**Background**

A builder of pick and place machines needs a dual rod pneumatic cylinder for the short stroke that carries a gripper to and from the work. The tool must keep its angle without an outside guide. The maker is a small pneumatics workshop that machines metal and assembles by hand with bench presses. New tooling may cost at most €25,000.

**Goals**

- Stroke 30 mm, with the retracted end adjustable over at least 4 mm.
- Push, before friction, of 78.5 N at 0.5 MPa and 110 N at 0.7 MPa. Pull of 50 N at 0.5 MPa and 70 N at 0.7 MPa.
- Move 1.4 kg at 300 mm/s, or 0.2 kg at 800 mm/s, and stop it at both ends without outside dampers.
- Carry 3 N across the travel in lasting service, and 1.4 kg across it at rest, fully extended.
- Run 10 million double strokes. Seals must be replaceable with hand tools.
- Works cost of €50 at 4,000 a year.

**Constraints**

- At most 52 mm wide, 20 mm thick and 115 mm long when retracted, without hose fittings. At most 250 g.
- Filtered air without oil, 0.1 to 0.7 MPa; it must still move without a load at 0.1 MPa. Proof pressure 1.05 MPa.
- M5 air connections, usable from either narrow side.
- Machine side: two screws on the centreline, 40 mm apart, M3 from the front or M4 from behind. Some stations use two M3 screws, 40 mm apart, in a narrow side.
- Tool side: two M4 threads 35 mm apart, and two M3 threads 35 mm apart on each long edge.
- It must take the builder's magnetic position switches, which slide into a groove with a 5 mm mouth, 6.3 mm wide beneath and 4.5 mm deep.
- Indoor use, with some dust.

## Design

**What the air and the load ask for**

A push of 110 N at 0.7 MPa needs 110/0.7 = 157 mm² of piston. Lifting 1.4 kg takes 13.7 N. Reaching 300 mm/s within 5 mm takes 1.4 × 9 = 12.6 N more, so 26 N in all, and the pull of 50 N covers it.

The ends of travel are harder. The plate, rods and pistons add about 55 g to the payload. At 800 mm/s the energy is ½ × 0.255 × 0.8² = 0.082 J; with 1.4 kg at 300 mm/s it is 0.065 J. The first case sizes the bumpers.

**Two driven rods instead of one piston and two guides**

One piston of 14.1 mm between two guide rods would give the same push. But the machine's screws pass through the centreline 40 mm apart, where that bore would lie. Its chamber is longer than 40 mm, so the screws cannot straddle it.

Two 10 mm bores, 20 mm apart, give exactly 157 mm² and leave a web for the screws. Each piston's rod also guides, and an end plate joins the rods so that the tool cannot turn.

With 6 mm rods the pull area is 2 × π/4 × (10² − 6²) = 100.5 mm², or 50 N at 0.5 MPa. With 8 mm rods it would be 28 N, which is too little.

**One ball bushing on each rod**

Extended, the tool face stands 63.5 mm from the middle of the bushing. Ten million double strokes are 600 km of sliding. A plain bush 19 mm long would wear over that distance, and 0.1 mm of play in it lets the tool face drop by 0.1 × 63.5/19 = 0.33 mm. So each rod runs in a bought ball bushing, 6 × 12 × 19 mm.

A second bushing on each rod would be stiffer, but takes the length from 102 to 121 mm, over the limit. It also adds cost. The model has the single bushing, which misses the 1.4 kg across the rods for most tools; this stays open until the builder answers the question below.

The balls run directly on the rods. These are 100Cr6 steel, turned, hardened along the track, ground and chromed to 6 mm.

**Fitting the bores beside the switch grooves**

The housing is 46 × 17 × 85 mm. The bushing seats are 12 mm across and the switch grooves 33.6 mm apart. With the rods at mid-thickness, the seats would break into the grooves. Set 1.5 mm toward the back, they leave about 1 mm to both the groove and the back face. At the snap ring grooves the back wall falls to 0.7 mm.

A body 20 mm thick could keep the rods central, but adds 3 × 46 × 85 mm³ of aluminium, or 32 g, and uses up most of the mass allowance.

The housing is sawn from a 6063-T6 extrusion. The undercut grooves and the pilot bores come with the profile, and 4,000 housings need only some 350 m of it. Milling both grooves from solid would cost cutting time on every piece, which works against the €50 aim. The bores are then machined, honed and hard anodised. They are cut 0.03 mm large because the coat closes them by that much.

**One port for both pistons**

Each narrow side has two M5 ports, and the unused pair is plugged. At each port station a 2.5 mm drilling crosses both bores and the web. At 800 mm/s the air in it moves at 157 × 0.8/4.9 = 26 m/s, so it does not throttle the stroke.

The drillings are 0.25 mm off the ports' axes, which leaves 0.5 mm to the shoulders of the seats. The rear one opens into an 11 mm relief, so the piston seal passes its edge untouched at assembly. In service the seal stays in the running bore.

**Stopping at both ends**

Extending, a polyurethane ring ahead of each piston meets an acetal spacer. The force goes through the bushing's steel sleeve and the rod cover into a snap ring. I estimate 250 N in each bore, still to be tested. The spacer's flange bears only on the sleeve's rim, so the resin cage carries nothing. Its shear is 250/(π × 10.4 × 0.9) = 8.5 MPa.

Retracting, the plate meets a bumper in the head of an M3 stop bolt. A stop at the rear would need a sealed screw in each bore; this one works in free air. The 9 mm gap holds a 2.4 mm nut, 1.4 mm of clearance, a 4.2 mm head and 1 mm of bumper. Screwed out 5 mm, the bolt still has 6.2 mm in the housing.

The bolt lies in the plane of the rods, where 20 − 12.6 = 7.4 mm is free between the bore mouths. An M3 nut is 6.4 mm over the corners; an M4 nut, at 8.1 mm, would overhang the mouths. Set 5 mm toward the switch face it would clear them, but each stop would then tilt the rods and overload the bushings. A peak near 330 N makes 330/4.15 = 80 MPa in the M3 bolt's neck.

Nut and head are turned with the rods out. The rods leave 20 − 6 = 14 mm between them, too little for many open spanners, so two flat ones of 2 mm spring steel must come in the box. Their round heads are 13 mm across, which leaves (13 − 7)/2 = 3 mm of jaw beside the bolt's head. A 6 mm handle swings 2 × acos((3 + 3)/10) = 106° between the rods, and a hexagon needs 60°.

**Pistons that carry a magnet**

The switches need a magnet. A ring magnet sits on the rear piston's hub, shut in by a front piston. The hub is 4.2 mm long and the magnet 4 mm, so the joint never squeezes it.

The rear piston screws onto the rod's soft M3 tip with a 4 mm hexagon key, and low-strength thread locker holds it. An O-ring in the hub seals the piston to the rod. A flared tip would be cheaper, but would shut this O-ring in. A separate nut would have to be sunk into the piston: a thin one of 1.8 mm and the stop bumper's 0.85 mm exceed the 2.3 mm free behind it. The tip takes the extending stop: 250 N on the 4.15 mm² of its neck is 60 MPa. Tightened to 0.4 N m, the thread clamps with about 400/(0.2 × 3) = 670 N, so the stop does not open the joint. Clamping alone puts 670/4.15 = 160 MPa in the neck; with the stop the pull is at most 160 + 60 = 220 MPa. Half the torque twists the neck with 200 × 16/(π × 2.3³) = 84 MPa, which makes √(220² + 3 × 84²) = 264 MPa in all; annealed 100Cr6 yields near 400 MPa. Fatigue over 10 million stops is still to be worked out.

**Joining the rods to the plate**

Two tight holes would fight the bushings' pitch, and the rods' lengths vary. Rod B enters a 6.2 mm recess with a little play and is pulled in by an M3 cap screw. Rod A slides into a through hole in the plate, and an M5 set screw holds it on a flat, with room for about ±0.4 mm in length. The plate is 44 × 15 × 8 mm, milled from 6061-T6 bar.

**Turned, moulded and bought pieces**

Covers, pistons and stop bolt are turned from bar, and the rear pistons' hexagon sockets are broached in the lathe. Spacers and bumpers are moulded: 8,000 spacers and 8,000 piston bumpers a year repay small moulds, and the spacer's notched nose would be slow to cut.

Bushings, magnets, nitrile seals, snap rings, screws and plugs are bought. The rod seal has a scraper against dust. Bores, rods, bushings and seals are greased because the air carries no oil. There is no wiring; hoses go to the machine's valve, throttles and dump valve.

**Assembly and service**

1. Stack seal, O-ring, magnet, front piston and bumper on each rear piston, put thread locker into its thread from behind and screw it onto the rod.
2. Slide the rods in from the rear. Add spacer, bushing, rod cover and snap ring from the front, then head cover and snap ring from the rear.
3. Fit the stop, the plate, its cap screw and then its set screw.
4. Plug the spare ports and apply the label.

For new seals, the plate, stop, snap rings, covers, bushings and spacers come off and the rods leave by the rear. The piston seal goes on over the rear piston's free end. For the O-ring inside, the rear piston is unscrewed with its key while soft-jawed pliers hold the rod's front end; it goes back with fresh thread locker.

**Check against the brief**

- Stroke and adjustment: met, 30 mm and 5 mm, where 4 mm is asked.
- Push and pull: met, 78.5 N and 110 N out, 50 N and 70 N back, without friction.
- Payload and speed: missed on paper for a tool centred more than 1.4 mm off the rods' plane, as the next line shows; otherwise to be tested. At an estimated 390 N/mm the stop bumper gives 0.85 mm of its 1 mm at 0.082 J with the air's 70 N behind it.
- Tilt at the stops: none for a tool centred in the rods' plane, where the stops of both ends lie too. With the retracted stop 5 mm off it, a peak near 330 N would make about 1,650 N mm for an instant, against 870 N mm from 1.4 kg across the rods. Scaled from the static estimate below, that is 248 × 1,650/870 = 470 N on a bushing rated 265 N. A tool centred off the plane still tilts the rods. The rating allows 870 × 265/248 = 930 N mm. Retracted, 3 N across the rods, 20 mm ahead of the tool face, takes 3 × 53.5 = 160 N mm of it, so the tool's centre may lie (930 − 160)/330 = 2.3 mm off the plane. Extended, the two bores stop it with 2 × 250 = 500 N, and the 3 N takes 3 × 83.5 = 250 N mm, which leaves only (930 − 250)/500 = 1.4 mm. Both sums count the whole peak as the tool's. Farther off is missed on paper and needs longer, softer bumpers or the second bushings asked about below; tests must then show whether the tracks survive so short a peak.
- Side load of 3 N, and 10 million double strokes: to be tested.
- 1.4 kg across the rods at rest: missed for most tools. With the weight at the tool face I estimate 248 N on a bushing rated 265 N. A centre of gravity 20 mm ahead of the face raises this to about 248 × 83.5/63.5 = 326 N. Question to the builder: may the cylinder grow to 121 mm and about 200 + 50 = 250 g, the whole mass allowance, for second bushings, or can such a tool stay within 0.9 kg, which makes 326 × 0.9/1.4 = 210 N?
- Tool angle: held by rods 20 mm apart; the play is to be tested.
- Size: met, 46 × 17.1 × 102 mm with the label, within 52 × 20 × 115 mm.
- Mass: met, under 250 g. The estimate is 180 g, within 160 to 210 g; adding up the pieces gives about 200 g.
- Motion at 0.1 MPa: to be tested, since seal friction must stay below 10 N.
- Proof pressure: to be tested. Hoop stress in the 1 mm wall is about 1.05 × 6/0.98 = 6.4 MPa.
- Air, machine, tool and switch interfaces: met, with M5 ports on both narrow sides, M3 and M4 mounting 40 mm apart, tool threads 35 mm apart, and switch grooves 5 mm at the mouth, 6.3 mm beneath and 4.5 mm deep. On the plate's back edge, an M3 screw more than 4 mm deep would meet an M4 tool screw. Whether the magnets trip the switches is to be tested.
- Seal replacement: met for the rod seals, the piston seals and the O-rings on covers and spacers, with circlip pliers, hexagon keys, the flat spanners and a seal pick. Not yet shown for the O-ring inside each piston, which also takes soft-jawed pliers on the rod. If the locked thread takes twice its tightening torque to open, they must grip with 800/(0.15 × 6) = 890 N, or about 150 N by hand at a leverage of six. The tip's neck could then see 800 × 16/(π × 2.3³) = 335 MPa of twist, and it yields in shear near 230 MPa, so a thread locker that opens at a lower torque must be chosen and tried before release.
- Dust: to be tested.
- Works cost and tooling: not costed; both must be, against €50 and €25,000, before release. The extrusion and the single bushings serve the €50, while the screwed pistons and the flat spanners, and second bushings if the builder allows them, add to the cost; three small moulds and one profile die are the main tooling.

A hanging load sinks when the air is dumped, because nothing locks the rods. The builder must fit a piloted check valve at the front port to keep the air under the pistons; it needs a vent for service, and a test of how fast the load still creeps down. The air it shuts in can still draw the tool up with as much as 70 N after a dump, so the machine's guard must keep hands out until the valve is vented and the load has come down.

The model that follows still has single bushings, no check valve and no flat spanners. I hold back its release until the builder has answered on the valve and the bushings, the thread locker is proven and the costs are worked out.

design.py (build123d, millimetres) builds the pieces and their assembly, and ends with product, the parts list, where each made piece names the folder of its shop programs. Its other words: bodies: what moves as one, the first standing still; joins: how the copies of a body hold; joints: a tree, each at 0 in the pose drawn; after: joints that move first; holds_by: the pair that keeps a setting, or hand, or load; flexible: thin and springy; stops: copies that meet at the end of a range; cables: drawn only; order: each copy with the way it comes from, and how far; show: about six seconds of the product at work; stands: false if it is held, hung or bolted down; mounted: what a wall, door or bench holds; part_of: the larger machine; carries: the load of its use; yearly: how many are made in a year; spec: the ratings, loads, sizes and flows of such a product; drives: what moves each axis; tools: tool points with their payload.

FILE: design.py
"""Dual rod pneumatic cylinder with ball bushings: two 10 mm bores, 30 mm stroke, bolted down on its back."""

import math

from build123d import *


BORE, STROKE = 10, 30
ROD_NOMINAL, ROD_PITCH = 6, 20
ROD_Y = 1.5  # the rods lie 7 from the back face
ROD_XS = (-ROD_PITCH / 2, ROD_PITCH / 2)
WORKING_MPA, MAX_MPA, PROOF_MPA = 0.5, 0.7, 1.05
PAYLOAD_KG = 1.4

# ISO metric coarse threads, edges and tool points
PITCH = {3: 0.5, 4: 0.7, 5: 0.8}
TAP_LEAD = {thread: 1.5 * pitch for thread, pitch in PITCH.items()}  # a tap's tip goes so far past the full thread
RUN_OUT = {3: 0.8, 4: 1.4, 5: 1.2}  # plain core hole under the tap's tip
EASE, BREAK, CHAMFER = 0.1, 0.2, 0.3
LEAD_ANGLE = 30  # of the seal lead-ins at bores, grooves, pistons and rods
LEAD_RUN = 1 / math.tan(math.radians(LEAD_ANGLE))
LEAD = CHAMFER * LEAD_RUN
DRILL_POINT = 140
DRAFT_ANGLE = 1
DRAFT = math.tan(math.radians(DRAFT_ANGLE))

# Housing, outside
BODY_W, BODY_T, BODY_L, BODY_R = 46, 17, 85, 0.5
GROOVE_PITCH, GROOVE_MOUTH, GROOVE_DEPTH = 33.6, 5, 4.5
GROOVE_FLARE, GROOVE_R = 0.7, 1
GROOVE_W, GROOVE_LIP = 6.3, 1.3  # undercut beneath the lips
MOUNT_FIRST, MOUNT_PITCH = 20, 40
MOUNT_ZS = (MOUNT_FIRST, MOUNT_FIRST + MOUNT_PITCH)
MOUNT_D, MOUNT_CBORE_D, MOUNT_CBORE_DEPTH = 3.4, 6.5, 3.3  # for ISO 4762 M3
BACK_THREAD, BACK_DEPTH = 4, 7 + TAP_LEAD[4]
SIDE_THREAD, SIDE_DEPTH = 3, 4.5 + TAP_LEAD[3]
PORT_THREAD, PORT_DEPTH = 5, 4 + TAP_LEAD[5]  # M5 x 0.8 air ports, for studs up to 4 long
PORT_ZS = (30, BODY_L - 8)  # retract, extend
AIRWAY_D, AIRWAY_OFFSET = 2.5, 0.25  # set over in the ports' floors, away from the seats' shoulders
AIRWAY_ZS = (PORT_ZS[0] + AIRWAY_OFFSET, PORT_ZS[1] - AIRWAY_OFFSET)
PLUG_L = 4  # flush in the spare ports; the bores leave no room for more, and it bears 21 N

# Housing, inside
SEAT_D = 12  # H7, for bushings and covers
HARD_COAT = 0.03  # half of the hard anodising grows outward, so it closes a hole by its own thickness
BORE_CUT, SEAT_CUT = BORE + HARD_COAT, SEAT_D + HARD_COAT  # 10 and 12 once they are anodised
RING_LAND, RING_GROOVE_D, RING_GROOVE_W = 1.2, 12.6, 0.8  # its inner flank is a lead-in for the O-rings
END_PLAY = 0.3  # a cover pushed home clears its snap ring by this; the stack's tolerances add up to about 0.25
REAR_SEAT_DEPTH = 6.5
RELIEF_D, RELIEF_DEPTH = 11, 9.7  # the piston seal, 10.6 across on its piston, passes clear of the rear airway

# Snap rings, covers, bushings and spacers
RING_T, RING_BORE, RING_OFFSET = 0.6, 10.5, 0.2
RING_GAP, RING_LUG_D, RING_EYE_D = 50, 2, 1  # degrees between the plier eyes
ORING_BORE, ORING_CORD = 10, 1
GLAND_D, GLAND_W = 10.4, 1.3  # squeezes the cord by a fifth
COVER_D, COVER_LAND, ROD_COVER_L = 11.92, 0.8, 5.2
ROD_COVER_GLAND_Z = ROD_COVER_L - COVER_LAND - GLAND_W  # each cover has its O-ring at the inner end
COVER_MOUTH = 6.8  # passes only the scraper; the wall round it backs the seal's heel against the air
COVER_BORE = 8  # on the pressure side, where the seal goes in
ROD_SEAL_D, ROD_SEAL_L, ROD_SEAL_GROOVE_W = 9, 2, 2.2
SEAL_LIP, SEAL_HEEL, HEEL_BORE, SEAL_SQUEEZE = 0.45, 1, 6.1, 0.15
SCRAPER_L, SCRAPER_T = 0.6, 0.3
HEAD_COVER_L = REAR_SEAT_DEPTH - RING_LAND - RING_T - END_PLAY
CUP_D, CUP_FLOOR = 8.5, 1
BUSH_L, BUSH_GROOVE_D, BUSH_GROOVE_W, BUSH_GROOVE_SPAN = 19, 11.5, 1.1, 13.5  # LM6
BUSH_ROWS, BUSH_CHANNEL_D = 4, 1.6
BUSH_RIM_BORE, BUSH_RECESS = 10.4, 0.2  # only the steel sleeve's rim takes thrust; the cage's end rings lie back inside it
SPACER_D, SPACER_BORE, SPACER_BODY_L, SPACER_R = 11.8, 6.3, 2.2, 0.4
NOSE_D, NOSE_L, NOTCH_W, NOTCH_DEPTH = 8.6, 3.3, 1.6, 2.5  # lets the air pass
SPACER_L = SPACER_BODY_L + NOSE_L
SPACER_FLANGE_L = SPACER_BODY_L - GLAND_W  # the flange bears on the bushing's rim, and carries the O-ring into the seat ahead of it
SPACER_PARTING = SPACER_FLANGE_L  # the bore has its draft both ways from here
SPACER_GATE_X = SPACER_D / 2 - 0.5  # a flat on the flange keeps the gate's vestige off the seat

# Pistons
BUMPER_D, BUMPER_BORE, BUMPER_L = 9, 6.1, 2
BEAD_BORE, BEAD_L = 5.3, 0.8  # the bumper's bead snaps into a groove in the rod
PISTON_D, PISTON_BORE = 9.8, 3.5
FRONT_PISTON_L, PISTON_HEAD_L = 2.5, 6.3
HUB_D, HUB_L = 6.9, 4.2  # the screwed joint never loads the magnet
REAR_PISTON_L = HUB_L + PISTON_HEAD_L
MAGNET_D, MAGNET_BORE, MAGNET_L = 9.5, 7, 4
PISTON_GROOVE_D, PISTON_GROOVE_W, PISTON_SEAL_W = 7, 1.8, 1.4
PISTON_GROOVE_Z = HUB_L + 1.2
TIP_GLAND_D = 5.1  # in the hub: its O-ring seals the rod to the piece that carries the piston seal; the front piston shuts it in
# The rear piston is the nut on the rod's tip. At 0.4 N m it clamps with about 670 N; shoulder and hub each bear over 3 kN
TIP_THREAD, TIP_NECK_D, TIP_NECK_L = 3, 2.3, 0.9
PILOT_L = 2.2  # smooth bore between the O-ring's recess and the thread
PISTON_KEY, KEY_DEPTH, SOCKET_DEPTH = 4, 2.5, 3  # drilled deeper than it is broached
PISTON_THREAD_ZS = (GLAND_W + PILOT_L, REAR_PISTON_L - SOCKET_DEPTH)

# End plate
PLATE_W, PLATE_H, PLATE_T, PLATE_CHAMFER = 44, 15, 8, 0.5
PLATE_GAP = 9
TOOL_PITCH, TOOL_THREAD, EDGE_THREAD = 35, 4, 3
TOOL_XS = (-TOOL_PITCH / 2, TOOL_PITCH / 2)
EDGE_DEPTH, BACK_EDGE_DEPTH = 5 + TAP_LEAD[3], PLATE_H / 2 - ROD_Y  # the back pair runs into the tool threads
SET_THREAD, SET_L, SET_KEY = 5, 5, 2.5
ROD_RECESS, RECESS_D = 1.5, 6.2  # rod B finds the bushings' pitch before it is tightened
CAP_THREAD, CAP_L, CAP_HEAD_D, CAP_HEAD_H, CAP_KEY = 3, 10, 5.5, 3, 2.5
CAP_HOLE_D, CAP_CBORE_D, CAP_CBORE_DEPTH = 3.4, 6, 3.3

# Stroke stop
STOP_Y, STOP_THREAD, STOP_AF, STOP_HEAD_H = ROD_Y, 3, 7, 4.2  # in the rods' plane, so that it does not tilt them
STOP_TURN, NUT_TURN, NUT_AF, NUT_H = 13, 22, 5.5, 2.4  # the nut's corners stay between the bore mouths
STOP_SHANK_L, STOP_ADJUST = 15, 5
STOP_NECK_D, STOP_NECK_L = 2.3, 1.1
STOP_HOLE_DEPTH = 12.8
PAD_D, PAD_PROUD = 5.2, 1
POCKET_D, POCKET_DEPTH = 5.6, 1.7
FOOT_D, FOOT_L, UNDERCUT_W = 6.2, 0.8, 0.9  # the bumper's foot snaps into an undercut

LABEL_W, LABEL_H, LABEL_T, LABEL_R, LABEL_EDGE = 20, 14, 0.1, 0.5, 0.4

# Stations along the bores, from the housing's front face, retracted; the air has pushed the covers out against their rings
COVER_Z = RING_LAND + RING_T
BUSH_Z = COVER_Z + ROD_COVER_L
SPACER_Z = BUSH_Z + BUSH_L
FRONT_SEAT_DEPTH = SPACER_Z + SPACER_BODY_L + END_PLAY
BUMPER_Z = SPACER_Z + SPACER_L + STROKE
SHOULDER_Z = BUMPER_Z + BUMPER_L
REAR_PISTON_Z = SHOULDER_Z + FRONT_PISTON_L
RELIEF_Z = BODY_L - RELIEF_DEPTH
REAR_SEAT_Z = BODY_L - REAR_SEAT_DEPTH
HEAD_COVER_Z = REAR_SEAT_Z + END_PLAY
PLATE_Z = -PLATE_GAP - PLATE_T
STOP_Z = -PLATE_GAP + PAD_PROUD + STOP_HEAD_H

# Rods: their origin is the piston shoulder
ROD_D = ROD_NOMINAL - 0.04  # 6 g6 once it is chromed
TIP_D, TIP_L = PISTON_BORE - 0.03, FRONT_PISTON_L + PISTON_THREAD_ZS[1]
TIP_SMOOTH_L = FRONT_PISTON_L + PISTON_THREAD_ZS[0] - BREAK
TIP_THREAD_Z = TIP_SMOOTH_L + TIP_NECK_L
ROD_A_L = SHOULDER_Z - PLATE_Z - 0.5  # ends just short of the tool face
ROD_B_L = SHOULDER_Z + PLATE_GAP + ROD_RECESS
ROD_B_DEPTH = 8
COLLAR_L, BEAD_GROOVE_W = 1.1, 1.1
FLAT_DEPTH, FLAT_L = 0.5, 4.6  # seat of the set screw on rod A, with a ramp at each end for the rod seal
FLAT_Y, FLAT_Z = FLAT_DEPTH - ROD_D / 2, PLATE_Z + PLATE_T / 2 - SHOULDER_Z

UP = (Align.CENTER, Align.CENTER, Align.MIN)
DOWN = (Align.CENTER, Align.CENTER, Align.MAX)


def core(thread):
    """Diameter of the tap drill."""
    return thread - PITCH[thread]


def point_length(d):
    """Length of a drill's cone."""
    return d / 2 / math.tan(math.radians(DRILL_POINT / 2))


def lead_length(wide, narrow):
    """Length of a seal's lead-in between two diameters."""
    return (wide - narrow) / 2 * LEAD_RUN


def half_section(points):
    """Sketch of a round piece from (diameter, z) points."""
    with BuildSketch(Plane.XZ) as sketch:
        with BuildLine():
            Polyline([(d / 2, z) for d, z in points], close=True)
        make_face()
    return sketch.sketch


def ring_section(bore, d, z, length, edge=0):
    """Sketch of a plain ring or groove, with chamfered edges if asked."""
    with BuildSketch(Plane.XZ) as sketch:
        with Locations((bore / 2, z)):
            Rectangle((d - bore) / 2, length, align=Align.MIN)
        if edge:
            chamfer(sketch.vertices(), edge)
    return sketch.sketch


def hexagon(across_flats, z):
    with BuildSketch(Plane.XY.offset(z)) as sketch:
        RegularPolygon(across_flats / 2, 6, major_radius=False)
    return sketch.sketch


def hexagon_chamfer(across_flats):
    """Diameter over a hexagon's corners, and the height of their 30 degree chamfer."""
    corners = across_flats / math.cos(math.radians(30))
    return corners, (corners - across_flats) / 2 * math.tan(math.radians(30))


def hexagon_envelope(across_flats, z0, z1):
    corners, drop = hexagon_chamfer(across_flats)
    wide = 2 * corners - across_flats
    return half_section([(0, z0), (across_flats, z0), (wide, z0 + 2 * drop), (wide, z1 - 2 * drop), (across_flats, z1), (0, z1)])


def mouths(points, outward):
    """Places of holes on a face."""
    return Locations(*[Plane(point, z_dir=outward) for point in points])


def chamfered_hole(d, depth, edge=CHAMFER):
    """Cuts a flat-bottomed hole with a lead-in at the current places."""
    Hole(d / 2, depth)
    Cone(d / 2, d / 2 + edge, edge, align=DOWN, mode=Mode.SUBTRACT)


def threaded_hole(thread, depth):
    """Cuts a thread with its countersink at the current places."""
    chamfered_hole(thread, depth, BREAK)


def blind_threaded_hole(thread, depth):
    """The same, with the core hole and drill point beneath it."""
    drilled = depth + RUN_OUT[thread]
    threaded_hole(thread, depth)
    Hole(core(thread) / 2, drilled)
    with Locations((0, 0, -drilled)):
        Cone(0, core(thread) / 2, point_length(core(thread)), align=DOWN, mode=Mode.SUBTRACT)


def flat_threaded_hole(thread, depth):
    """The same with a flat floor, where a bore lies close beneath."""
    threaded_hole(thread, depth)
    Hole(core(thread) / 2, depth + RUN_OUT[thread])


def housing_section():
    """The extruded outline with its two lipped switch grooves."""
    face, mouth, wide = -BODY_T / 2, GROOVE_MOUTH / 2, GROOVE_W / 2
    flank = [(mouth + GROOVE_FLARE, face), (mouth, face + GROOVE_FLARE), (mouth, face + GROOVE_LIP),
             (wide, face + GROOVE_LIP + wide - mouth), (wide, face + GROOVE_DEPTH)]
    with BuildSketch() as groove:
        Polygon(*flank, *[(-x, y) for x, y in reversed(flank)], align=None)
        fillet(groove.vertices().group_by(Axis.Y)[-1], GROOVE_R)
    with BuildSketch() as outline:
        RectangleRounded(BODY_W, BODY_T, BODY_R)
        with GridLocations(GROOVE_PITCH, 0, 2, 1):
            add(groove.sketch, mode=Mode.SUBTRACT)
    return outline.sketch


def make_housing():
    groove_end = RING_LAND + RING_GROOVE_W
    # Both ends of a bore are alike: lead-in, snap ring groove, and the ramp from it into the seat
    entry = [(0, 0), (SEAT_CUT + 2 * CHAMFER, 0), (SEAT_CUT, LEAD), (SEAT_CUT, RING_LAND), (RING_GROOVE_D, RING_LAND),
             (RING_GROOVE_D, groove_end), (SEAT_CUT, groove_end + lead_length(RING_GROOVE_D, SEAT_CUT))]
    with BuildPart() as bore:
        revolve(half_section([
            *entry, (SEAT_CUT, FRONT_SEAT_DEPTH), (BORE_CUT, FRONT_SEAT_DEPTH),
            (BORE_CUT, RELIEF_Z - lead_length(RELIEF_D, BORE_CUT)), (RELIEF_D, RELIEF_Z), (RELIEF_D, REAR_SEAT_Z),
            (SEAT_CUT, REAR_SEAT_Z), *[(d, BODY_L - z) for d, z in reversed(entry)]]), Axis.Z)
    with BuildPart() as housing:
        extrude(housing_section(), BODY_L)
        with Locations(*[(x, ROD_Y) for x in ROD_XS]):
            add(bore.part, mode=Mode.SUBTRACT)
        # Mounting holes: counterbored from the label face, tapped from the back
        with mouths([(0, -BODY_T / 2, z) for z in MOUNT_ZS], (0, -1, 0)):
            Hole(MOUNT_D / 2, BODY_T)
            chamfered_hole(MOUNT_CBORE_D, MOUNT_CBORE_DEPTH)
        with mouths([(0, BODY_T / 2, z) for z in MOUNT_ZS], (0, 1, 0)):
            threaded_hole(BACK_THREAD, BACK_DEPTH)
        # Narrow sides: mounting threads, ports, and airways that meet in the web
        for side in (-1, 1):
            with mouths([(side * BODY_W / 2, ROD_Y, z) for z in MOUNT_ZS], (side, 0, 0)):
                flat_threaded_hole(SIDE_THREAD, SIDE_DEPTH)
            with mouths([(side * BODY_W / 2, ROD_Y, z) for z in PORT_ZS], (side, 0, 0)):
                flat_threaded_hole(PORT_THREAD, PORT_DEPTH)
            with mouths([(side * BODY_W / 2, ROD_Y, z) for z in AIRWAY_ZS], (side, 0, 0)):
                Hole(AIRWAY_D / 2, BODY_W / 2)
        with mouths([(0, STOP_Y, 0)], (0, 0, -1)):
            blind_threaded_hole(STOP_THREAD, STOP_HOLE_DEPTH)
    return housing.part


def make_end_plate():
    rod_a, rod_b = ROD_XS
    with BuildPart() as plate:
        Box(PLATE_W, PLATE_H, PLATE_T, align=UP)
        chamfer(plate.edges().filter_by(Axis.X), PLATE_CHAMFER)
        # Tool threads and the hole for rod A go through, with a lead-in at each end
        for z, way in ((0, -1), (PLATE_T, 1)):
            with mouths([(x, ROD_Y, z) for x in TOOL_XS], (0, 0, way)):
                threaded_hole(TOOL_THREAD, PLATE_T)
            with mouths([(rod_a, ROD_Y, z)], (0, 0, way)):
                chamfered_hole(ROD_NOMINAL, PLATE_T)
        # Rod B is pulled into its recess by a sunk cap screw
        with mouths([(rod_b, ROD_Y, PLATE_T)], (0, 0, 1)):
            chamfered_hole(RECESS_D, ROD_RECESS)
        with mouths([(rod_b, ROD_Y, 0)], (0, 0, -1)):
            Hole(CAP_HOLE_D / 2, PLATE_T)
            chamfered_hole(CAP_CBORE_D, CAP_CBORE_DEPTH)
        # Long edges: tool threads on one core hole, and the set screw
        for way, depth in ((-1, EDGE_DEPTH), (1, BACK_EDGE_DEPTH)):
            with mouths([(x, way * PLATE_H / 2, PLATE_T / 2) for x in TOOL_XS], (0, way, 0)):
                threaded_hole(EDGE_THREAD, depth)
                Hole(core(EDGE_THREAD) / 2, PLATE_H / 2 - way * ROD_Y)
        with mouths([(rod_a, -PLATE_H / 2, PLATE_T / 2)], (0, -1, 0)):
            threaded_hole(SET_THREAD, PLATE_H / 2 + ROD_Y)
    return plate.part


def rod_outline(length):
    """From the plate end, with its lead-in for the rod seal, past the bumper's groove to the root of the tip."""
    groove = -COLLAR_L - BEAD_GROOVE_W
    return [(0, -length), (ROD_D - 2 * CHAMFER, -length), (ROD_D, LEAD - length), (ROD_D, groove), (BEAD_BORE, groove),
            (BEAD_BORE, -COLLAR_L), (ROD_D, -COLLAR_L), (ROD_D, -BREAK), (ROD_D - 2 * BREAK, 0), (TIP_D, 0)]


def rod_section(length):
    """The tip is smooth under the O-ring, with a lead-in for it, and threaded beyond."""
    ramp = (TIP_THREAD - TIP_NECK_D) / 2
    tip = [(TIP_D, TIP_SMOOTH_L - LEAD), (TIP_D - 2 * CHAMFER, TIP_SMOOTH_L), (TIP_NECK_D, TIP_SMOOTH_L), (TIP_NECK_D, TIP_THREAD_Z),
           (TIP_THREAD, TIP_THREAD_Z), (TIP_THREAD, TIP_L - ramp), (TIP_NECK_D, TIP_L), (0, TIP_L)]
    return half_section(rod_outline(length) + tip)


def make_rod_a():
    with BuildPart() as rod:
        revolve(rod_section(ROD_A_L), Axis.Z)
        with BuildSketch(Plane.YZ):
            with Locations((FLAT_Y - FLAT_DEPTH, FLAT_Z)):
                Trapezoid(FLAT_L + 4 * FLAT_DEPTH * LEAD_RUN, 2 * FLAT_DEPTH, LEAD_ANGLE, rotation=-90)
        extrude(amount=ROD_D, both=True, mode=Mode.SUBTRACT)
    return rod.part


def make_rod_b():
    with BuildPart() as rod:
        revolve(rod_section(ROD_B_L), Axis.Z)
        with mouths([(0, 0, -ROD_B_L)], (0, 0, -1)):
            blind_threaded_hole(CAP_THREAD, ROD_B_DEPTH)
    return rod.part


def make_front_piston():
    with BuildPart() as piston:
        Cylinder(PISTON_D / 2, FRONT_PISTON_L, align=UP)
        chamfer(piston.edges().filter_by(GeomType.CIRCLE), CHAMFER)
        for z, way in ((0, -1), (FRONT_PISTON_L, 1)):
            with mouths([(0, 0, z)], (0, 0, way)):
                chamfered_hole(PISTON_BORE, FRONT_PISTON_L, BREAK)
    return piston.part


def make_rear_piston():
    end = REAR_PISTON_L
    with BuildPart() as piston:
        revolve(half_section([
            (TIP_THREAD, 0), (HUB_D - 2 * EASE, 0), (HUB_D, EASE), (HUB_D, HUB_L),
            (PISTON_D - 2 * CHAMFER, HUB_L), (PISTON_D, HUB_L + CHAMFER), (PISTON_D, end - LEAD),
            (PISTON_D - 2 * CHAMFER, end), (TIP_THREAD, end)]), Axis.Z)
        revolve(ring_section(PISTON_GROOVE_D, BORE, PISTON_GROOVE_Z, PISTON_GROOVE_W), Axis.Z, mode=Mode.SUBTRACT)
        # The O-ring's recess, and the rod's smooth bore from its floor to the thread
        for d, z, depth in ((TIP_GLAND_D, 0, GLAND_W), (PISTON_BORE, GLAND_W, PILOT_L)):
            with mouths([(0, 0, z)], (0, 0, -1)):
                chamfered_hole(d, depth, BREAK)
        # The key's socket
        extrude(hexagon(PISTON_KEY, end), -KEY_DEPTH, mode=Mode.SUBTRACT)
        with mouths([(0, 0, end)], (0, 0, 1)):
            chamfered_hole(PISTON_KEY + EASE, SOCKET_DEPTH)
    return piston.part


def make_piston_bumper():
    with BuildPart() as bumper:
        Cone(BUMPER_D / 2 - DRAFT * BUMPER_L, BUMPER_D / 2, BUMPER_L, align=UP)
        with mouths([(0, 0, BUMPER_L)], (0, 0, 1)):
            CounterBoreHole(BEAD_BORE / 2, BUMPER_BORE / 2, BUMPER_L - BEAD_L)
    return bumper.part


def make_bearing_spacer():
    with BuildPart() as spacer:
        revolve(half_section([
            (SPACER_BORE + 2 * DRAFT * SPACER_PARTING, 0), (SPACER_D, 0), (SPACER_D, SPACER_FLANGE_L),
            (GLAND_D, SPACER_FLANGE_L), (GLAND_D, SPACER_BODY_L), (NOSE_D, SPACER_BODY_L),
            (NOSE_D - 2 * DRAFT * NOSE_L, SPACER_L), (SPACER_BORE + 2 * DRAFT * (SPACER_L - SPACER_PARTING), SPACER_L),
            (SPACER_BORE, SPACER_PARTING)]), Axis.Z)
        circles = spacer.edges().filter_by(GeomType.CIRCLE)
        fillet([edge for edge in circles if round(2 * edge.radius, 2) in (GLAND_D, NOSE_D)], SPACER_R)
        for plane in (Plane.XZ, Plane.YZ):
            with BuildSketch(plane) as notch:
                with Locations((0, SPACER_L)):
                    Trapezoid(NOTCH_W, NOTCH_DEPTH, 90 - DRAFT_ANGLE, rotation=180, align=(Align.CENTER, Align.MIN))
                fillet(notch.vertices().group_by(Axis.Y)[0], SPACER_R)
            extrude(amount=NOSE_D, both=True, mode=Mode.SUBTRACT)
        split(bisect_by=Plane.YZ.offset(SPACER_GATE_X), keep=Keep.BOTTOM)
    return spacer.part


def make_rod_cover():
    with BuildPart() as cover:
        Cylinder(COVER_D / 2, ROD_COVER_L, align=UP)
        chamfer(cover.edges().filter_by(GeomType.CIRCLE), BREAK)
        with mouths([(0, 0, ROD_COVER_L)], (0, 0, 1)):
            chamfered_hole(COVER_BORE, ROD_COVER_L - COVER_LAND)
        with mouths([(0, 0, 0)], (0, 0, -1)):
            chamfered_hole(COVER_MOUTH, COVER_LAND, BREAK)
        revolve(ring_section(0, ROD_SEAL_D, COVER_LAND, ROD_SEAL_GROOVE_W), Axis.Z, mode=Mode.SUBTRACT)
        revolve(ring_section(GLAND_D, SEAT_D, ROD_COVER_GLAND_Z, GLAND_W), Axis.Z, mode=Mode.SUBTRACT)
    return cover.part


def make_head_cover():
    with BuildPart() as cover:
        Cylinder(COVER_D / 2, HEAD_COVER_L, align=UP)
        chamfer(cover.edges().filter_by(GeomType.CIRCLE), BREAK)
        with mouths([(0, 0, HEAD_COVER_L)], (0, 0, 1)):
            chamfered_hole(CUP_D, HEAD_COVER_L - CUP_FLOOR)
        revolve(ring_section(GLAND_D, SEAT_D, COVER_LAND, GLAND_W), Axis.Z, mode=Mode.SUBTRACT)
    return cover.part


def make_stop_bolt():
    ramp = (STOP_THREAD - STOP_NECK_D) / 2
    with BuildPart() as bolt:
        extrude(hexagon(STOP_AF, -STOP_HEAD_H), STOP_HEAD_H)
        revolve(hexagon_envelope(STOP_AF, -STOP_HEAD_H, 0), Axis.Z, mode=Mode.INTERSECT)
        revolve(half_section([
            (0, 0), (STOP_NECK_D, 0), (STOP_NECK_D, STOP_NECK_L), (STOP_THREAD, STOP_NECK_L),
            (STOP_THREAD, STOP_SHANK_L - ramp), (STOP_NECK_D, STOP_SHANK_L), (0, STOP_SHANK_L)]), Axis.Z)
        with mouths([(0, 0, -STOP_HEAD_H)], (0, 0, -1)):
            chamfered_hole(POCKET_D, POCKET_DEPTH)
        revolve(ring_section(0, FOOT_D, POCKET_DEPTH - UNDERCUT_W - STOP_HEAD_H, UNDERCUT_W), Axis.Z, mode=Mode.SUBTRACT)
    return bolt.part


def make_stop_bumper():
    length = PAD_PROUD + POCKET_DEPTH
    with BuildPart() as pad:
        Cylinder(PAD_D / 2, length, align=UP)
        with Locations((0, 0, length)):
            Cylinder(FOOT_D / 2, FOOT_L, align=DOWN)
        rims = pad.edges().filter_by(GeomType.CIRCLE).sort_by(Axis.Z)
        chamfer([rims[0], rims[-1]], BREAK)
    return pad.part


def make_label():
    with BuildPart() as label:
        with BuildSketch():
            RectangleRounded(LABEL_W, LABEL_H, LABEL_R)
        extrude(amount=LABEL_T)
    return label.part


# Bought pieces


def make_ball_bushing():
    with BuildPart() as bushing:
        revolve(ring_section(ROD_NOMINAL, SEAT_D, 0, BUSH_L, CHAMFER), Axis.Z)
        for z in ((BUSH_L - BUSH_GROOVE_SPAN) / 2, (BUSH_L + BUSH_GROOVE_SPAN) / 2 - BUSH_GROOVE_W):
            revolve(ring_section(BUSH_GROOVE_D, SEAT_D, z, BUSH_GROOVE_W), Axis.Z, mode=Mode.SUBTRACT)
        for z in (0, BUSH_L - BUSH_RECESS):
            revolve(ring_section(0, BUSH_RIM_BORE, z, BUSH_RECESS), Axis.Z, mode=Mode.SUBTRACT)
        with PolarLocations(ROD_NOMINAL / 2, BUSH_ROWS, 180 / BUSH_ROWS):
            Hole(BUSH_CHANNEL_D / 2)
    return bushing.part


def make_ring_magnet():
    with BuildPart() as magnet:
        revolve(ring_section(MAGNET_BORE, MAGNET_D, 0, MAGNET_L, BREAK), Axis.Z)
    return magnet.part


def make_piston_seal():
    with BuildPart() as seal:
        with BuildSketch(Plane.XZ):
            with Locations(((BORE + PISTON_GROOVE_D) / 4, 0)):
                SlotOverall((BORE - PISTON_GROOVE_D) / 2 + 2 * SEAL_SQUEEZE, PISTON_SEAL_W)
        revolve(axis=Axis.Z)
    return seal.part


def make_rod_seal():
    """A U-cup whose lips face the pressure, with a scraper lip ahead of its heel; drawn free."""
    inner, outer, lip = ROD_D - 2 * SEAL_SQUEEZE, ROD_SEAL_D + 2 * SEAL_SQUEEZE, 2 * SEAL_LIP
    middle, edge = (inner + outer) / 2, ROD_SEAL_L - SEAL_LIP
    with BuildPart() as seal:
        revolve(half_section([
            (inner, -SCRAPER_L), (inner + 2 * SCRAPER_T, -SCRAPER_L), (HEEL_BORE + 2 * SCRAPER_T, 0), (ROD_SEAL_D, 0),
            (ROD_SEAL_D, SEAL_HEEL), (outer, edge), (outer, ROD_SEAL_L), (outer - lip, ROD_SEAL_L),
            (middle + SEAL_LIP, SEAL_HEEL), (middle - SEAL_LIP, SEAL_HEEL), (inner + lip, ROD_SEAL_L),
            (inner, ROD_SEAL_L), (inner, edge), (HEEL_BORE, SEAL_HEEL), (HEEL_BORE, 0)]), Axis.Z)
    return seal.part


def make_o_ring():
    """As fitted: stretched onto its groove, and pressing on both groove and seat."""
    with BuildPart() as ring:
        Torus((GLAND_D + SEAT_D) / 4, ORING_CORD / 2)
    return ring.part


def make_piston_o_ring():
    """As fitted: pressing on both the recess and the rod's tip."""
    with BuildPart() as ring:
        Torus((PISTON_BORE + TIP_GLAND_D) / 4, ORING_CORD / 2)
    return ring.part


def make_snap_ring():
    """Internal ring as it sits in its groove; its lugs are low enough to clear the rod."""
    eyes = PolarLocations((RING_GROOVE_D - RING_LUG_D - BREAK) / 2, 2, -RING_GAP / 2, 2 * RING_GAP).locations
    spread = RING_GROOVE_D * math.tan(math.radians(RING_GAP / 2))
    with BuildPart() as ring:
        with BuildSketch():
            Circle(RING_GROOVE_D / 2)
            with Locations((RING_OFFSET, 0)):
                Circle(RING_BORE / 2, mode=Mode.SUBTRACT)
            Polygon((0, 0), (RING_GROOVE_D, -spread), (RING_GROOVE_D, spread), align=None, mode=Mode.SUBTRACT)
            with Locations(*eyes):
                Circle(RING_LUG_D / 2)
                Circle(RING_EYE_D / 2, mode=Mode.SUBTRACT)
        extrude(amount=RING_T)
    return ring.part


def socket_set_screw(thread, length):
    with BuildPart() as screw:
        Cylinder(thread / 2, length, align=DOWN)
        chamfer(screw.edges().sort_by(Axis.Z)[0], 0.12 * thread)
        chamfer(screw.edges().sort_by(Axis.Z)[-1], CHAMFER)
        extrude(hexagon(SET_KEY, 0), -0.4 * length, mode=Mode.SUBTRACT)
    return screw.part


def make_set_screw():
    return socket_set_screw(SET_THREAD, SET_L)


def make_port_plug():
    return socket_set_screw(PORT_THREAD, PLUG_L)


def make_cap_screw():
    with BuildPart() as screw:
        Cylinder(CAP_HEAD_D / 2, CAP_HEAD_H, align=UP)
        Cylinder(CAP_THREAD / 2, CAP_L, align=DOWN)
        rims = screw.edges().sort_by(Axis.Z)
        chamfer([rims[0], rims[-1]], CHAMFER)
        extrude(hexagon(CAP_KEY, CAP_HEAD_H), -0.55 * CAP_HEAD_H, mode=Mode.SUBTRACT)
    return screw.part


def make_lock_nut():
    with BuildPart() as nut:
        extrude(hexagon(NUT_AF, 0), NUT_H)
        revolve(hexagon_envelope(NUT_AF, 0, NUT_H), Axis.Z, mode=Mode.INTERSECT)
        Hole(STOP_THREAD / 2)
    return nut.part


def spot(x, y, z):
    """Where a point in the housing's own coordinates lies in the product: back on the floor, rods toward -y."""
    return (x, z, BODY_T / 2 - y)


def at(x, y, z, turn=(0, 0, 0)):
    """The place of a piece that is given in the housing's coordinates."""
    return Location(spot(x, y, z), (-90, 0, 0)) * Rotation(*turn)


def in_bores(*stations, turn=0):
    """A place in each bore at each station."""
    return [at(x, ROD_Y, z, (0, 0, turn)) for z in stations for x in ROD_XS]


ORING_ZS = [z + GLAND_W / 2 for z in (COVER_Z + ROD_COVER_GLAND_Z, SPACER_Z + SPACER_FLANGE_L, HEAD_COVER_Z + COVER_LAND)]
PISTON_SEAL_Z = REAR_PISTON_Z + PISTON_GROOVE_Z + PISTON_GROOVE_W / 2

if __name__ == "__main__":
    assembly = Compound(children=[
        at(0, 0, 0) * make_housing(),  # Housing-1
        *[place * make_bearing_spacer() for place in in_bores(SPACER_Z)],  # Bearing spacer
        *[place * make_ball_bushing() for place in in_bores(BUSH_Z)],  # Ball bushing
        *[place * make_rod_cover() for place in in_bores(COVER_Z)],  # Rod cover
        *[place * make_rod_seal() for place in in_bores(COVER_Z + COVER_LAND)],  # Rod seal
        *[place * make_head_cover() for place in in_bores(HEAD_COVER_Z)],  # Head cover
        *[place * make_o_ring() for place in in_bores(*ORING_ZS)],  # O-ring
        *[place * make_snap_ring() for place in in_bores(RING_LAND, HEAD_COVER_Z + HEAD_COVER_L, turn=90)],  # Snap ring
        *[at(BODY_W / 2, ROD_Y, z, (0, 90, 0)) * make_port_plug() for z in PORT_ZS],  # Port plug
        at(0, -BODY_T / 2, LABEL_EDGE + LABEL_H / 2, (90, 0, 0)) * make_label(),  # Label-1
        at(0, STOP_Y, STOP_Z, (0, 0, STOP_TURN)) * make_stop_bolt(),  # Stop bolt-1
        at(0, STOP_Y, -PLATE_GAP) * make_stop_bumper(),  # Stop bumper-1
        at(0, STOP_Y, -NUT_H, (0, 0, NUT_TURN)) * make_lock_nut(),  # Lock nut-1
        at(ROD_XS[0], ROD_Y, SHOULDER_Z) * make_rod_a(),  # Rod A-1
        at(ROD_XS[1], ROD_Y, SHOULDER_Z) * make_rod_b(),  # Rod B-1
        *[place * make_piston_bumper() for place in in_bores(BUMPER_Z)],  # Piston bumper
        *[place * make_front_piston() for place in in_bores(SHOULDER_Z)],  # Front piston
        *[place * make_ring_magnet() for place in in_bores(REAR_PISTON_Z)],  # Ring magnet
        *[place * make_rear_piston() for place in in_bores(REAR_PISTON_Z)],  # Rear piston
        *[place * make_piston_seal() for place in in_bores(PISTON_SEAL_Z)],  # Piston seal
        *[place * make_piston_o_ring() for place in in_bores(REAR_PISTON_Z + GLAND_W / 2)],  # Piston O-ring
        at(0, 0, PLATE_Z) * make_end_plate(),  # End plate-1
        at(ROD_XS[1], ROD_Y, PLATE_Z + CAP_CBORE_DEPTH, (180, 0, 0)) * make_cap_screw(),  # Cap screw-1
        at(ROD_XS[0], ROD_Y + FLAT_Y - SET_L, PLATE_Z + PLATE_T / 2, (90, 0, 30)) * make_set_screw(),  # Set screw-1
    ])

# 157 mm2 push and 100.5 mm2 pull: 78.5 N and 50 N at 0.5 MPa, 110 N and 70 N at 0.7 MPa
PUSH_AREA = 2 * math.pi / 4 * BORE**2
PULL_AREA = 2 * math.pi / 4 * (BORE**2 - ROD_NOMINAL**2)
STOP_DEGREES = 360 * STOP_ADJUST / PITCH[STOP_THREAD]
NUT_LOOSE = 180
FRONT, REAR, ABOVE = [0, -1, 0], [0, 1, 0], [0, 0, 1]
RODS = {1: "Rod A-1", 2: "Rod B-1"}
ROD_TIP = {"male": True, "d": TIP_THREAD, "pitch": PITCH[TIP_THREAD], "from": [0, 0, TIP_THREAD_Z], "to": [0, 0, TIP_L]}


def both(*pieces):
    return [f"{piece}-{n}" for piece in pieces for n in RODS]


def bore_steps(n):
    """Fills one bore: the piston rod and head cover from the rear, the bearing and rod cover from the front."""
    return [
        {"group": f"piston rod {n}", "steps": [
            {"put": [f"Rear piston-{n}"]},
            {"put": [f"Piston seal-{n}"], "from": REAR, "travel": 8},
            *[{"put": [f"{piece}-{n}"], "from": FRONT, "travel": 8} for piece in ("Piston O-ring", "Ring magnet", "Front piston", "Piston bumper")],
            {"put": [RODS[n]], "from": FRONT, "travel": 20}]},
        {"put": [f"@piston rod {n}"], "from": REAR, "travel": 105},
        {"group": f"spacer {n}", "steps": [
            {"put": [f"Bearing spacer-{n}"]},
            {"put": [f"O-ring-{n + 2}"], "from": REAR, "travel": 8}]},
        {"put": [f"@spacer {n}"], "from": FRONT, "travel": 52},
        {"put": [f"Ball bushing-{n}"], "from": FRONT, "travel": 46},
        {"group": f"rod cover {n}", "steps": [
            {"put": [f"Rod cover-{n}"]},
            {"put": [f"Rod seal-{n}"], "from": REAR, "travel": 8},
            {"put": [f"O-ring-{n}"], "from": REAR, "travel": 5}]},
        {"put": [f"@rod cover {n}"], "from": FRONT, "travel": 28},
        {"put": [f"Snap ring-{n}"], "from": FRONT, "travel": 22},
        {"group": f"head cover {n}", "steps": [
            {"put": [f"Head cover-{n}"]},
            {"put": [f"O-ring-{n + 4}"], "from": FRONT, "travel": 5}]},
        {"put": [f"@head cover {n}"], "from": REAR, "travel": 10},
        {"put": [f"Snap ring-{n + 2}"], "from": REAR, "travel": 5},
    ]


product = {
    "name": "Dual rod pneumatic cylinder, 10 mm bores, 30 mm stroke",
    "yearly": 4000,
    "pieces": {
        "Housing": {"folder": "housing", "material": "aluminium 6063-T6", "finish": "anodised aluminium",
                    "threads": [{"male": False, "d": STOP_THREAD, "pitch": PITCH[STOP_THREAD],
                                 "from": [0, STOP_Y, 0], "to": [0, STOP_Y, STOP_HOLE_DEPTH]}]},
        "End plate": {"folder": "end_plate", "material": "aluminium 6061-T6", "finish": "anodised aluminium"},
        # The rods are hard only along the ball track; their threaded tips stay soft-annealed
        "Rod A": {"folder": "rod_a", "material": "bearing steel 100Cr6", "finish": "chrome", "threads": [ROD_TIP]},
        "Rod B": {"folder": "rod_b", "material": "bearing steel 100Cr6", "finish": "chrome", "threads": [ROD_TIP]},
        "Front piston": {"folder": "front_piston", "material": "aluminium 6061-T6", "finish": "aluminium"},
        "Rear piston": {"folder": "rear_piston", "material": "aluminium 6061-T6", "finish": "aluminium",
                        "threads": [{"male": False, "d": TIP_THREAD, "pitch": PITCH[TIP_THREAD],
                                     "from": [0, 0, PISTON_THREAD_ZS[0]], "to": [0, 0, PISTON_THREAD_ZS[1]]}]},
        "Piston bumper": {"folder": "piston_bumper", "material": "TPU", "finish": "#c9a24a plastic"},
        "Bearing spacer": {"folder": "bearing_spacer", "material": "acetal (POM)", "finish": "white plastic"},
        "Rod cover": {"folder": "rod_cover", "material": "aluminium 6061-T6", "finish": "anodised aluminium"},
        "Head cover": {"folder": "head_cover", "material": "free-cutting steel 11SMnPb30", "finish": "nickel"},
        "Stop bolt": {"folder": "stop_bolt", "material": "free-cutting steel 11SMnPb30", "finish": "nickel",
                      "threads": [{"male": True, "d": STOP_THREAD, "pitch": PITCH[STOP_THREAD],
                                   "from": [0, 0, STOP_NECK_L], "to": [0, 0, STOP_SHANK_L]}]},
        "Stop bumper": {"folder": "stop_bumper", "material": "TPU", "finish": "black plastic"},
        "Label": {"folder": "label", "material": "PET", "finish": "#8e8c92 plastic"},  # metallised film
        # The bushing also has a resin cage
        "Ball bushing": {"bought": "linear ball bushing LM6, 6 x 12 x 19", "material": "bearing steel 100Cr6", "finish": "steel", "grams": 8},
        "Ring magnet": {"bought": f"bonded NdFeB ring magnet {MAGNET_D} x {MAGNET_BORE} x {MAGNET_L}, axial", "finish": "blackened steel", "grams": 0.8},
        "Piston seal": {"bought": "double-acting pneumatic piston seal NBR 10 x 7 x 1.4", "material": "rubber NBR", "finish": "black rubber", "grams": 0.07},
        "Rod seal": {"bought": "pneumatic rod lip seal with scraper NBR 6 x 9 x 2.6", "material": "rubber NBR", "finish": "black rubber", "grams": 0.07},
        "O-ring": {"bought": f"ORING {ORING_BORE}x{ORING_CORD}", "material": "rubber NBR"},
        "Piston O-ring": {"bought": f"ORING {PISTON_BORE}x{ORING_CORD}", "material": "rubber NBR"},
        "Snap ring": {"bought": "internal circlip with low lugs JV 12 x 0.6", "material": "spring steel", "finish": "nickel", "grams": 0.17, "flexible": True},
        "Lock nut": {"bought": f"ISO4032 M{STOP_THREAD}", "finish": "nickel"},
        # Both screws are fitted with thread locker, which is not drawn
        "Set screw": {"bought": f"ISO4026 M{SET_THREAD}x{SET_L}", "finish": "nickel"},
        "Cap screw": {"bought": f"ISO4762 M{CAP_THREAD}x{CAP_L}", "finish": "nickel"},
        # It seals in its thread; the dry coating does not set, so the plug can be moved to the other side
        "Port plug": {"bought": f"hexagon socket port plug M{PORT_THREAD} x {PLUG_L}, precoated with PTFE thread sealant",
                      "material": "alloy steel 42CrMo4", "finish": "nickel", "grams": 0.4,
                      "threads": [{"male": True, "d": PORT_THREAD, "pitch": PITCH[PORT_THREAD], "from": [0, 0, 0], "to": [0, 0, -PLUG_L]}]},
    },
    "bodies": {
        "housing": ["Housing-1"],
        "slider": ["End plate-1", "Cap screw-1", "Set screw-1", *RODS.values(),
                   *both("Piston bumper", "Front piston", "Ring magnet", "Rear piston", "Piston seal", "Piston O-ring")],
        "stop": ["Stop bolt-1", "Stop bumper-1"],
        "nut": ["Lock nut-1"],
    },
    "joins": [
        *[[rod, f"Rear piston-{n}", "glue"] for n, rod in RODS.items()],  # low-strength thread locker in the screwed joint
        *[[f"Piston bumper-{n}", rod, "snap"] for n, rod in RODS.items()],
        *[[f"Snap ring-{n}", "Housing-1", "snap"] for n in range(1, 5)],
        ["Stop bumper-1", "Stop bolt-1", "snap"],
        ["Label-1", "Housing-1", "glue"],
    ],
    "joints": [
        {"name": "slide", "type": "slide", "on": "housing", "moves": "slider", "at": spot(ROD_XS[0], ROD_Y, BUSH_Z + BUSH_L / 2),
         "axis": FRONT, "range": [0, STROKE]},
        {"name": "stop setting", "type": "screw", "on": "housing", "moves": "stop", "at": spot(0, STOP_Y, 0), "axis": FRONT,
         "pitch": PITCH[STOP_THREAD], "range": [0, STOP_DEGREES], "after": {"slide": STROKE, "lock nut": NUT_LOOSE},
         "holds_by": ["Lock nut-1", "Housing-1"]},
        # The nut runs back only as far as the bolt has been screwed out; this is its range at the full setting
        {"name": "lock nut", "type": "screw", "on": "stop", "moves": "nut", "at": spot(0, STOP_Y, 0), "axis": FRONT,
         "pitch": PITCH[STOP_THREAD], "range": [-STOP_DEGREES, NUT_LOOSE], "after": {"slide": STROKE, "stop setting": STOP_DEGREES}},
    ],
    "stops": [
        {"joint": "slide", "at": 0, "between": ["End plate-1", "Stop bumper-1"]},
        *[{"joint": "slide", "at": STROKE, "between": [f"Piston bumper-{n}", f"Bearing spacer-{n}"]} for n in RODS],
    ],
    # Both pistons drive. The ratings are for extending, without friction; retracting gives 50 N and 70 N
    "drives": [{"joint": "slide", "by": ["Housing-1", "Rear piston-1"], "rated": PUSH_AREA * WORKING_MPA,
                "peak": PUSH_AREA * MAX_MPA, "speed": 800, "brake": False}],
    "tools": [{"on": "End plate-1", "at": spot(0, ROD_Y, PLATE_Z), "payload_kg": PAYLOAD_KG}],
    # Supply: air at 0.1 to 0.7 MPa from the machine's 5/2 valve, to the two open M5 ports; its dump valve is the stop.
    # There is no electric rail, board or lead: the magnets serve optional switches, which are not fitted.
    "cables": [],
    # The air carries no oil: bores, rods, bushings and all seals get lithium soap grease, NLGI 2, as they go together
    "order": [
        {"put": ["Housing-1"]},
        *bore_steps(1),
        *bore_steps(2),
        {"group": "stop", "steps": [
            {"put": ["Stop bolt-1"]},
            {"put": ["Stop bumper-1"], "from": FRONT, "travel": 5},
            {"put": ["Lock nut-1"], "from": REAR, "travel": 18}]},
        {"put": ["@stop"], "from": FRONT, "travel": 30},
        {"put": ["End plate-1"], "from": FRONT, "travel": 12},
        {"put": ["Cap screw-1"], "from": FRONT, "travel": 16},
        {"put": ["Set screw-1"], "from": ABOVE, "travel": 10},
        {"put": both("Port plug"), "from": [1, 0, 0], "travel": 8},
        {"put": ["Label-1"], "from": ABOVE, "travel": 5},
    ],
    "show": [
        {"move": {"slide": STROKE}, "seconds": 0.8},
        {"move": {"slide": 0}, "seconds": 0.8},
        {"move": {"slide": STROKE}, "seconds": 0.8},
        {"move": {"lock nut": NUT_LOOSE}, "seconds": 0.4},
        {"move": {"stop setting": STOP_DEGREES}, "seconds": 1.1},
        {"move": {"lock nut": -STOP_DEGREES}, "seconds": 0.9},
        {"move": {"slide": STOP_ADJUST}, "seconds": 0.7},
        {"move": {"slide": STROKE}, "seconds": 0.7},
    ],
    # The payload's whole weight across the rods is the static case: 248 N on a bushing that is rated 265 N.
    # In lasting service the side load is a few newtons
    "carries": [{"on": ["End plate-1"], "newtons": 9.81 * PAYLOAD_KG}],
    "stands": False,
    "mounted": ["Housing-1"],
    "part_of": "pick and place machine",
    "spec": {
        "size": [BODY_W, BODY_T, BODY_L - PLATE_Z],
        "grams": 180,
        "mates": [["Housing-1", f"M{PORT_THREAD}"], ["Housing-1", f"holes {MOUNT_PITCH}"],
                  ["End plate-1", f"M{TOOL_THREAD}"], ["End plate-1", f"holes {TOOL_PITCH}"]],
        "work": [{"drive": "slide", "by": "fluid", "out": "slide", "travel": STROKE,
                  "newtons": PUSH_AREA * WORKING_MPA, "rated": PUSH_AREA * MAX_MPA}],
        "loads": [{"in": "Housing-1", "bar": 10 * PROOF_MPA},
                  {"on": "End plate-1", "newtons": PUSH_AREA * MAX_MPA, "way": REAR},
                  {"on": "End plate-1", "newtons": PULL_AREA * MAX_MPA, "way": FRONT}],
        # Air enters and leaves by the same port, so each "out" is the chamber of the far bore
        "flows": [
            {"of": "air", "bar": 10 * MAX_MPA, "in": spot(1 - BODY_W / 2, ROD_Y, PORT_ZS[1]),
             "out": spot(ROD_XS[1], ROD_Y, REAR_SEAT_Z - 1)},
            {"of": "air", "bar": 10 * MAX_MPA, "in": spot(1 - BODY_W / 2, ROD_Y, PORT_ZS[0]),
             "out": spot(ROD_XS[1] + (BORE + ROD_NOMINAL) / 4, ROD_Y, BUMPER_Z - STROKE / 2)},
        ],
    },
}
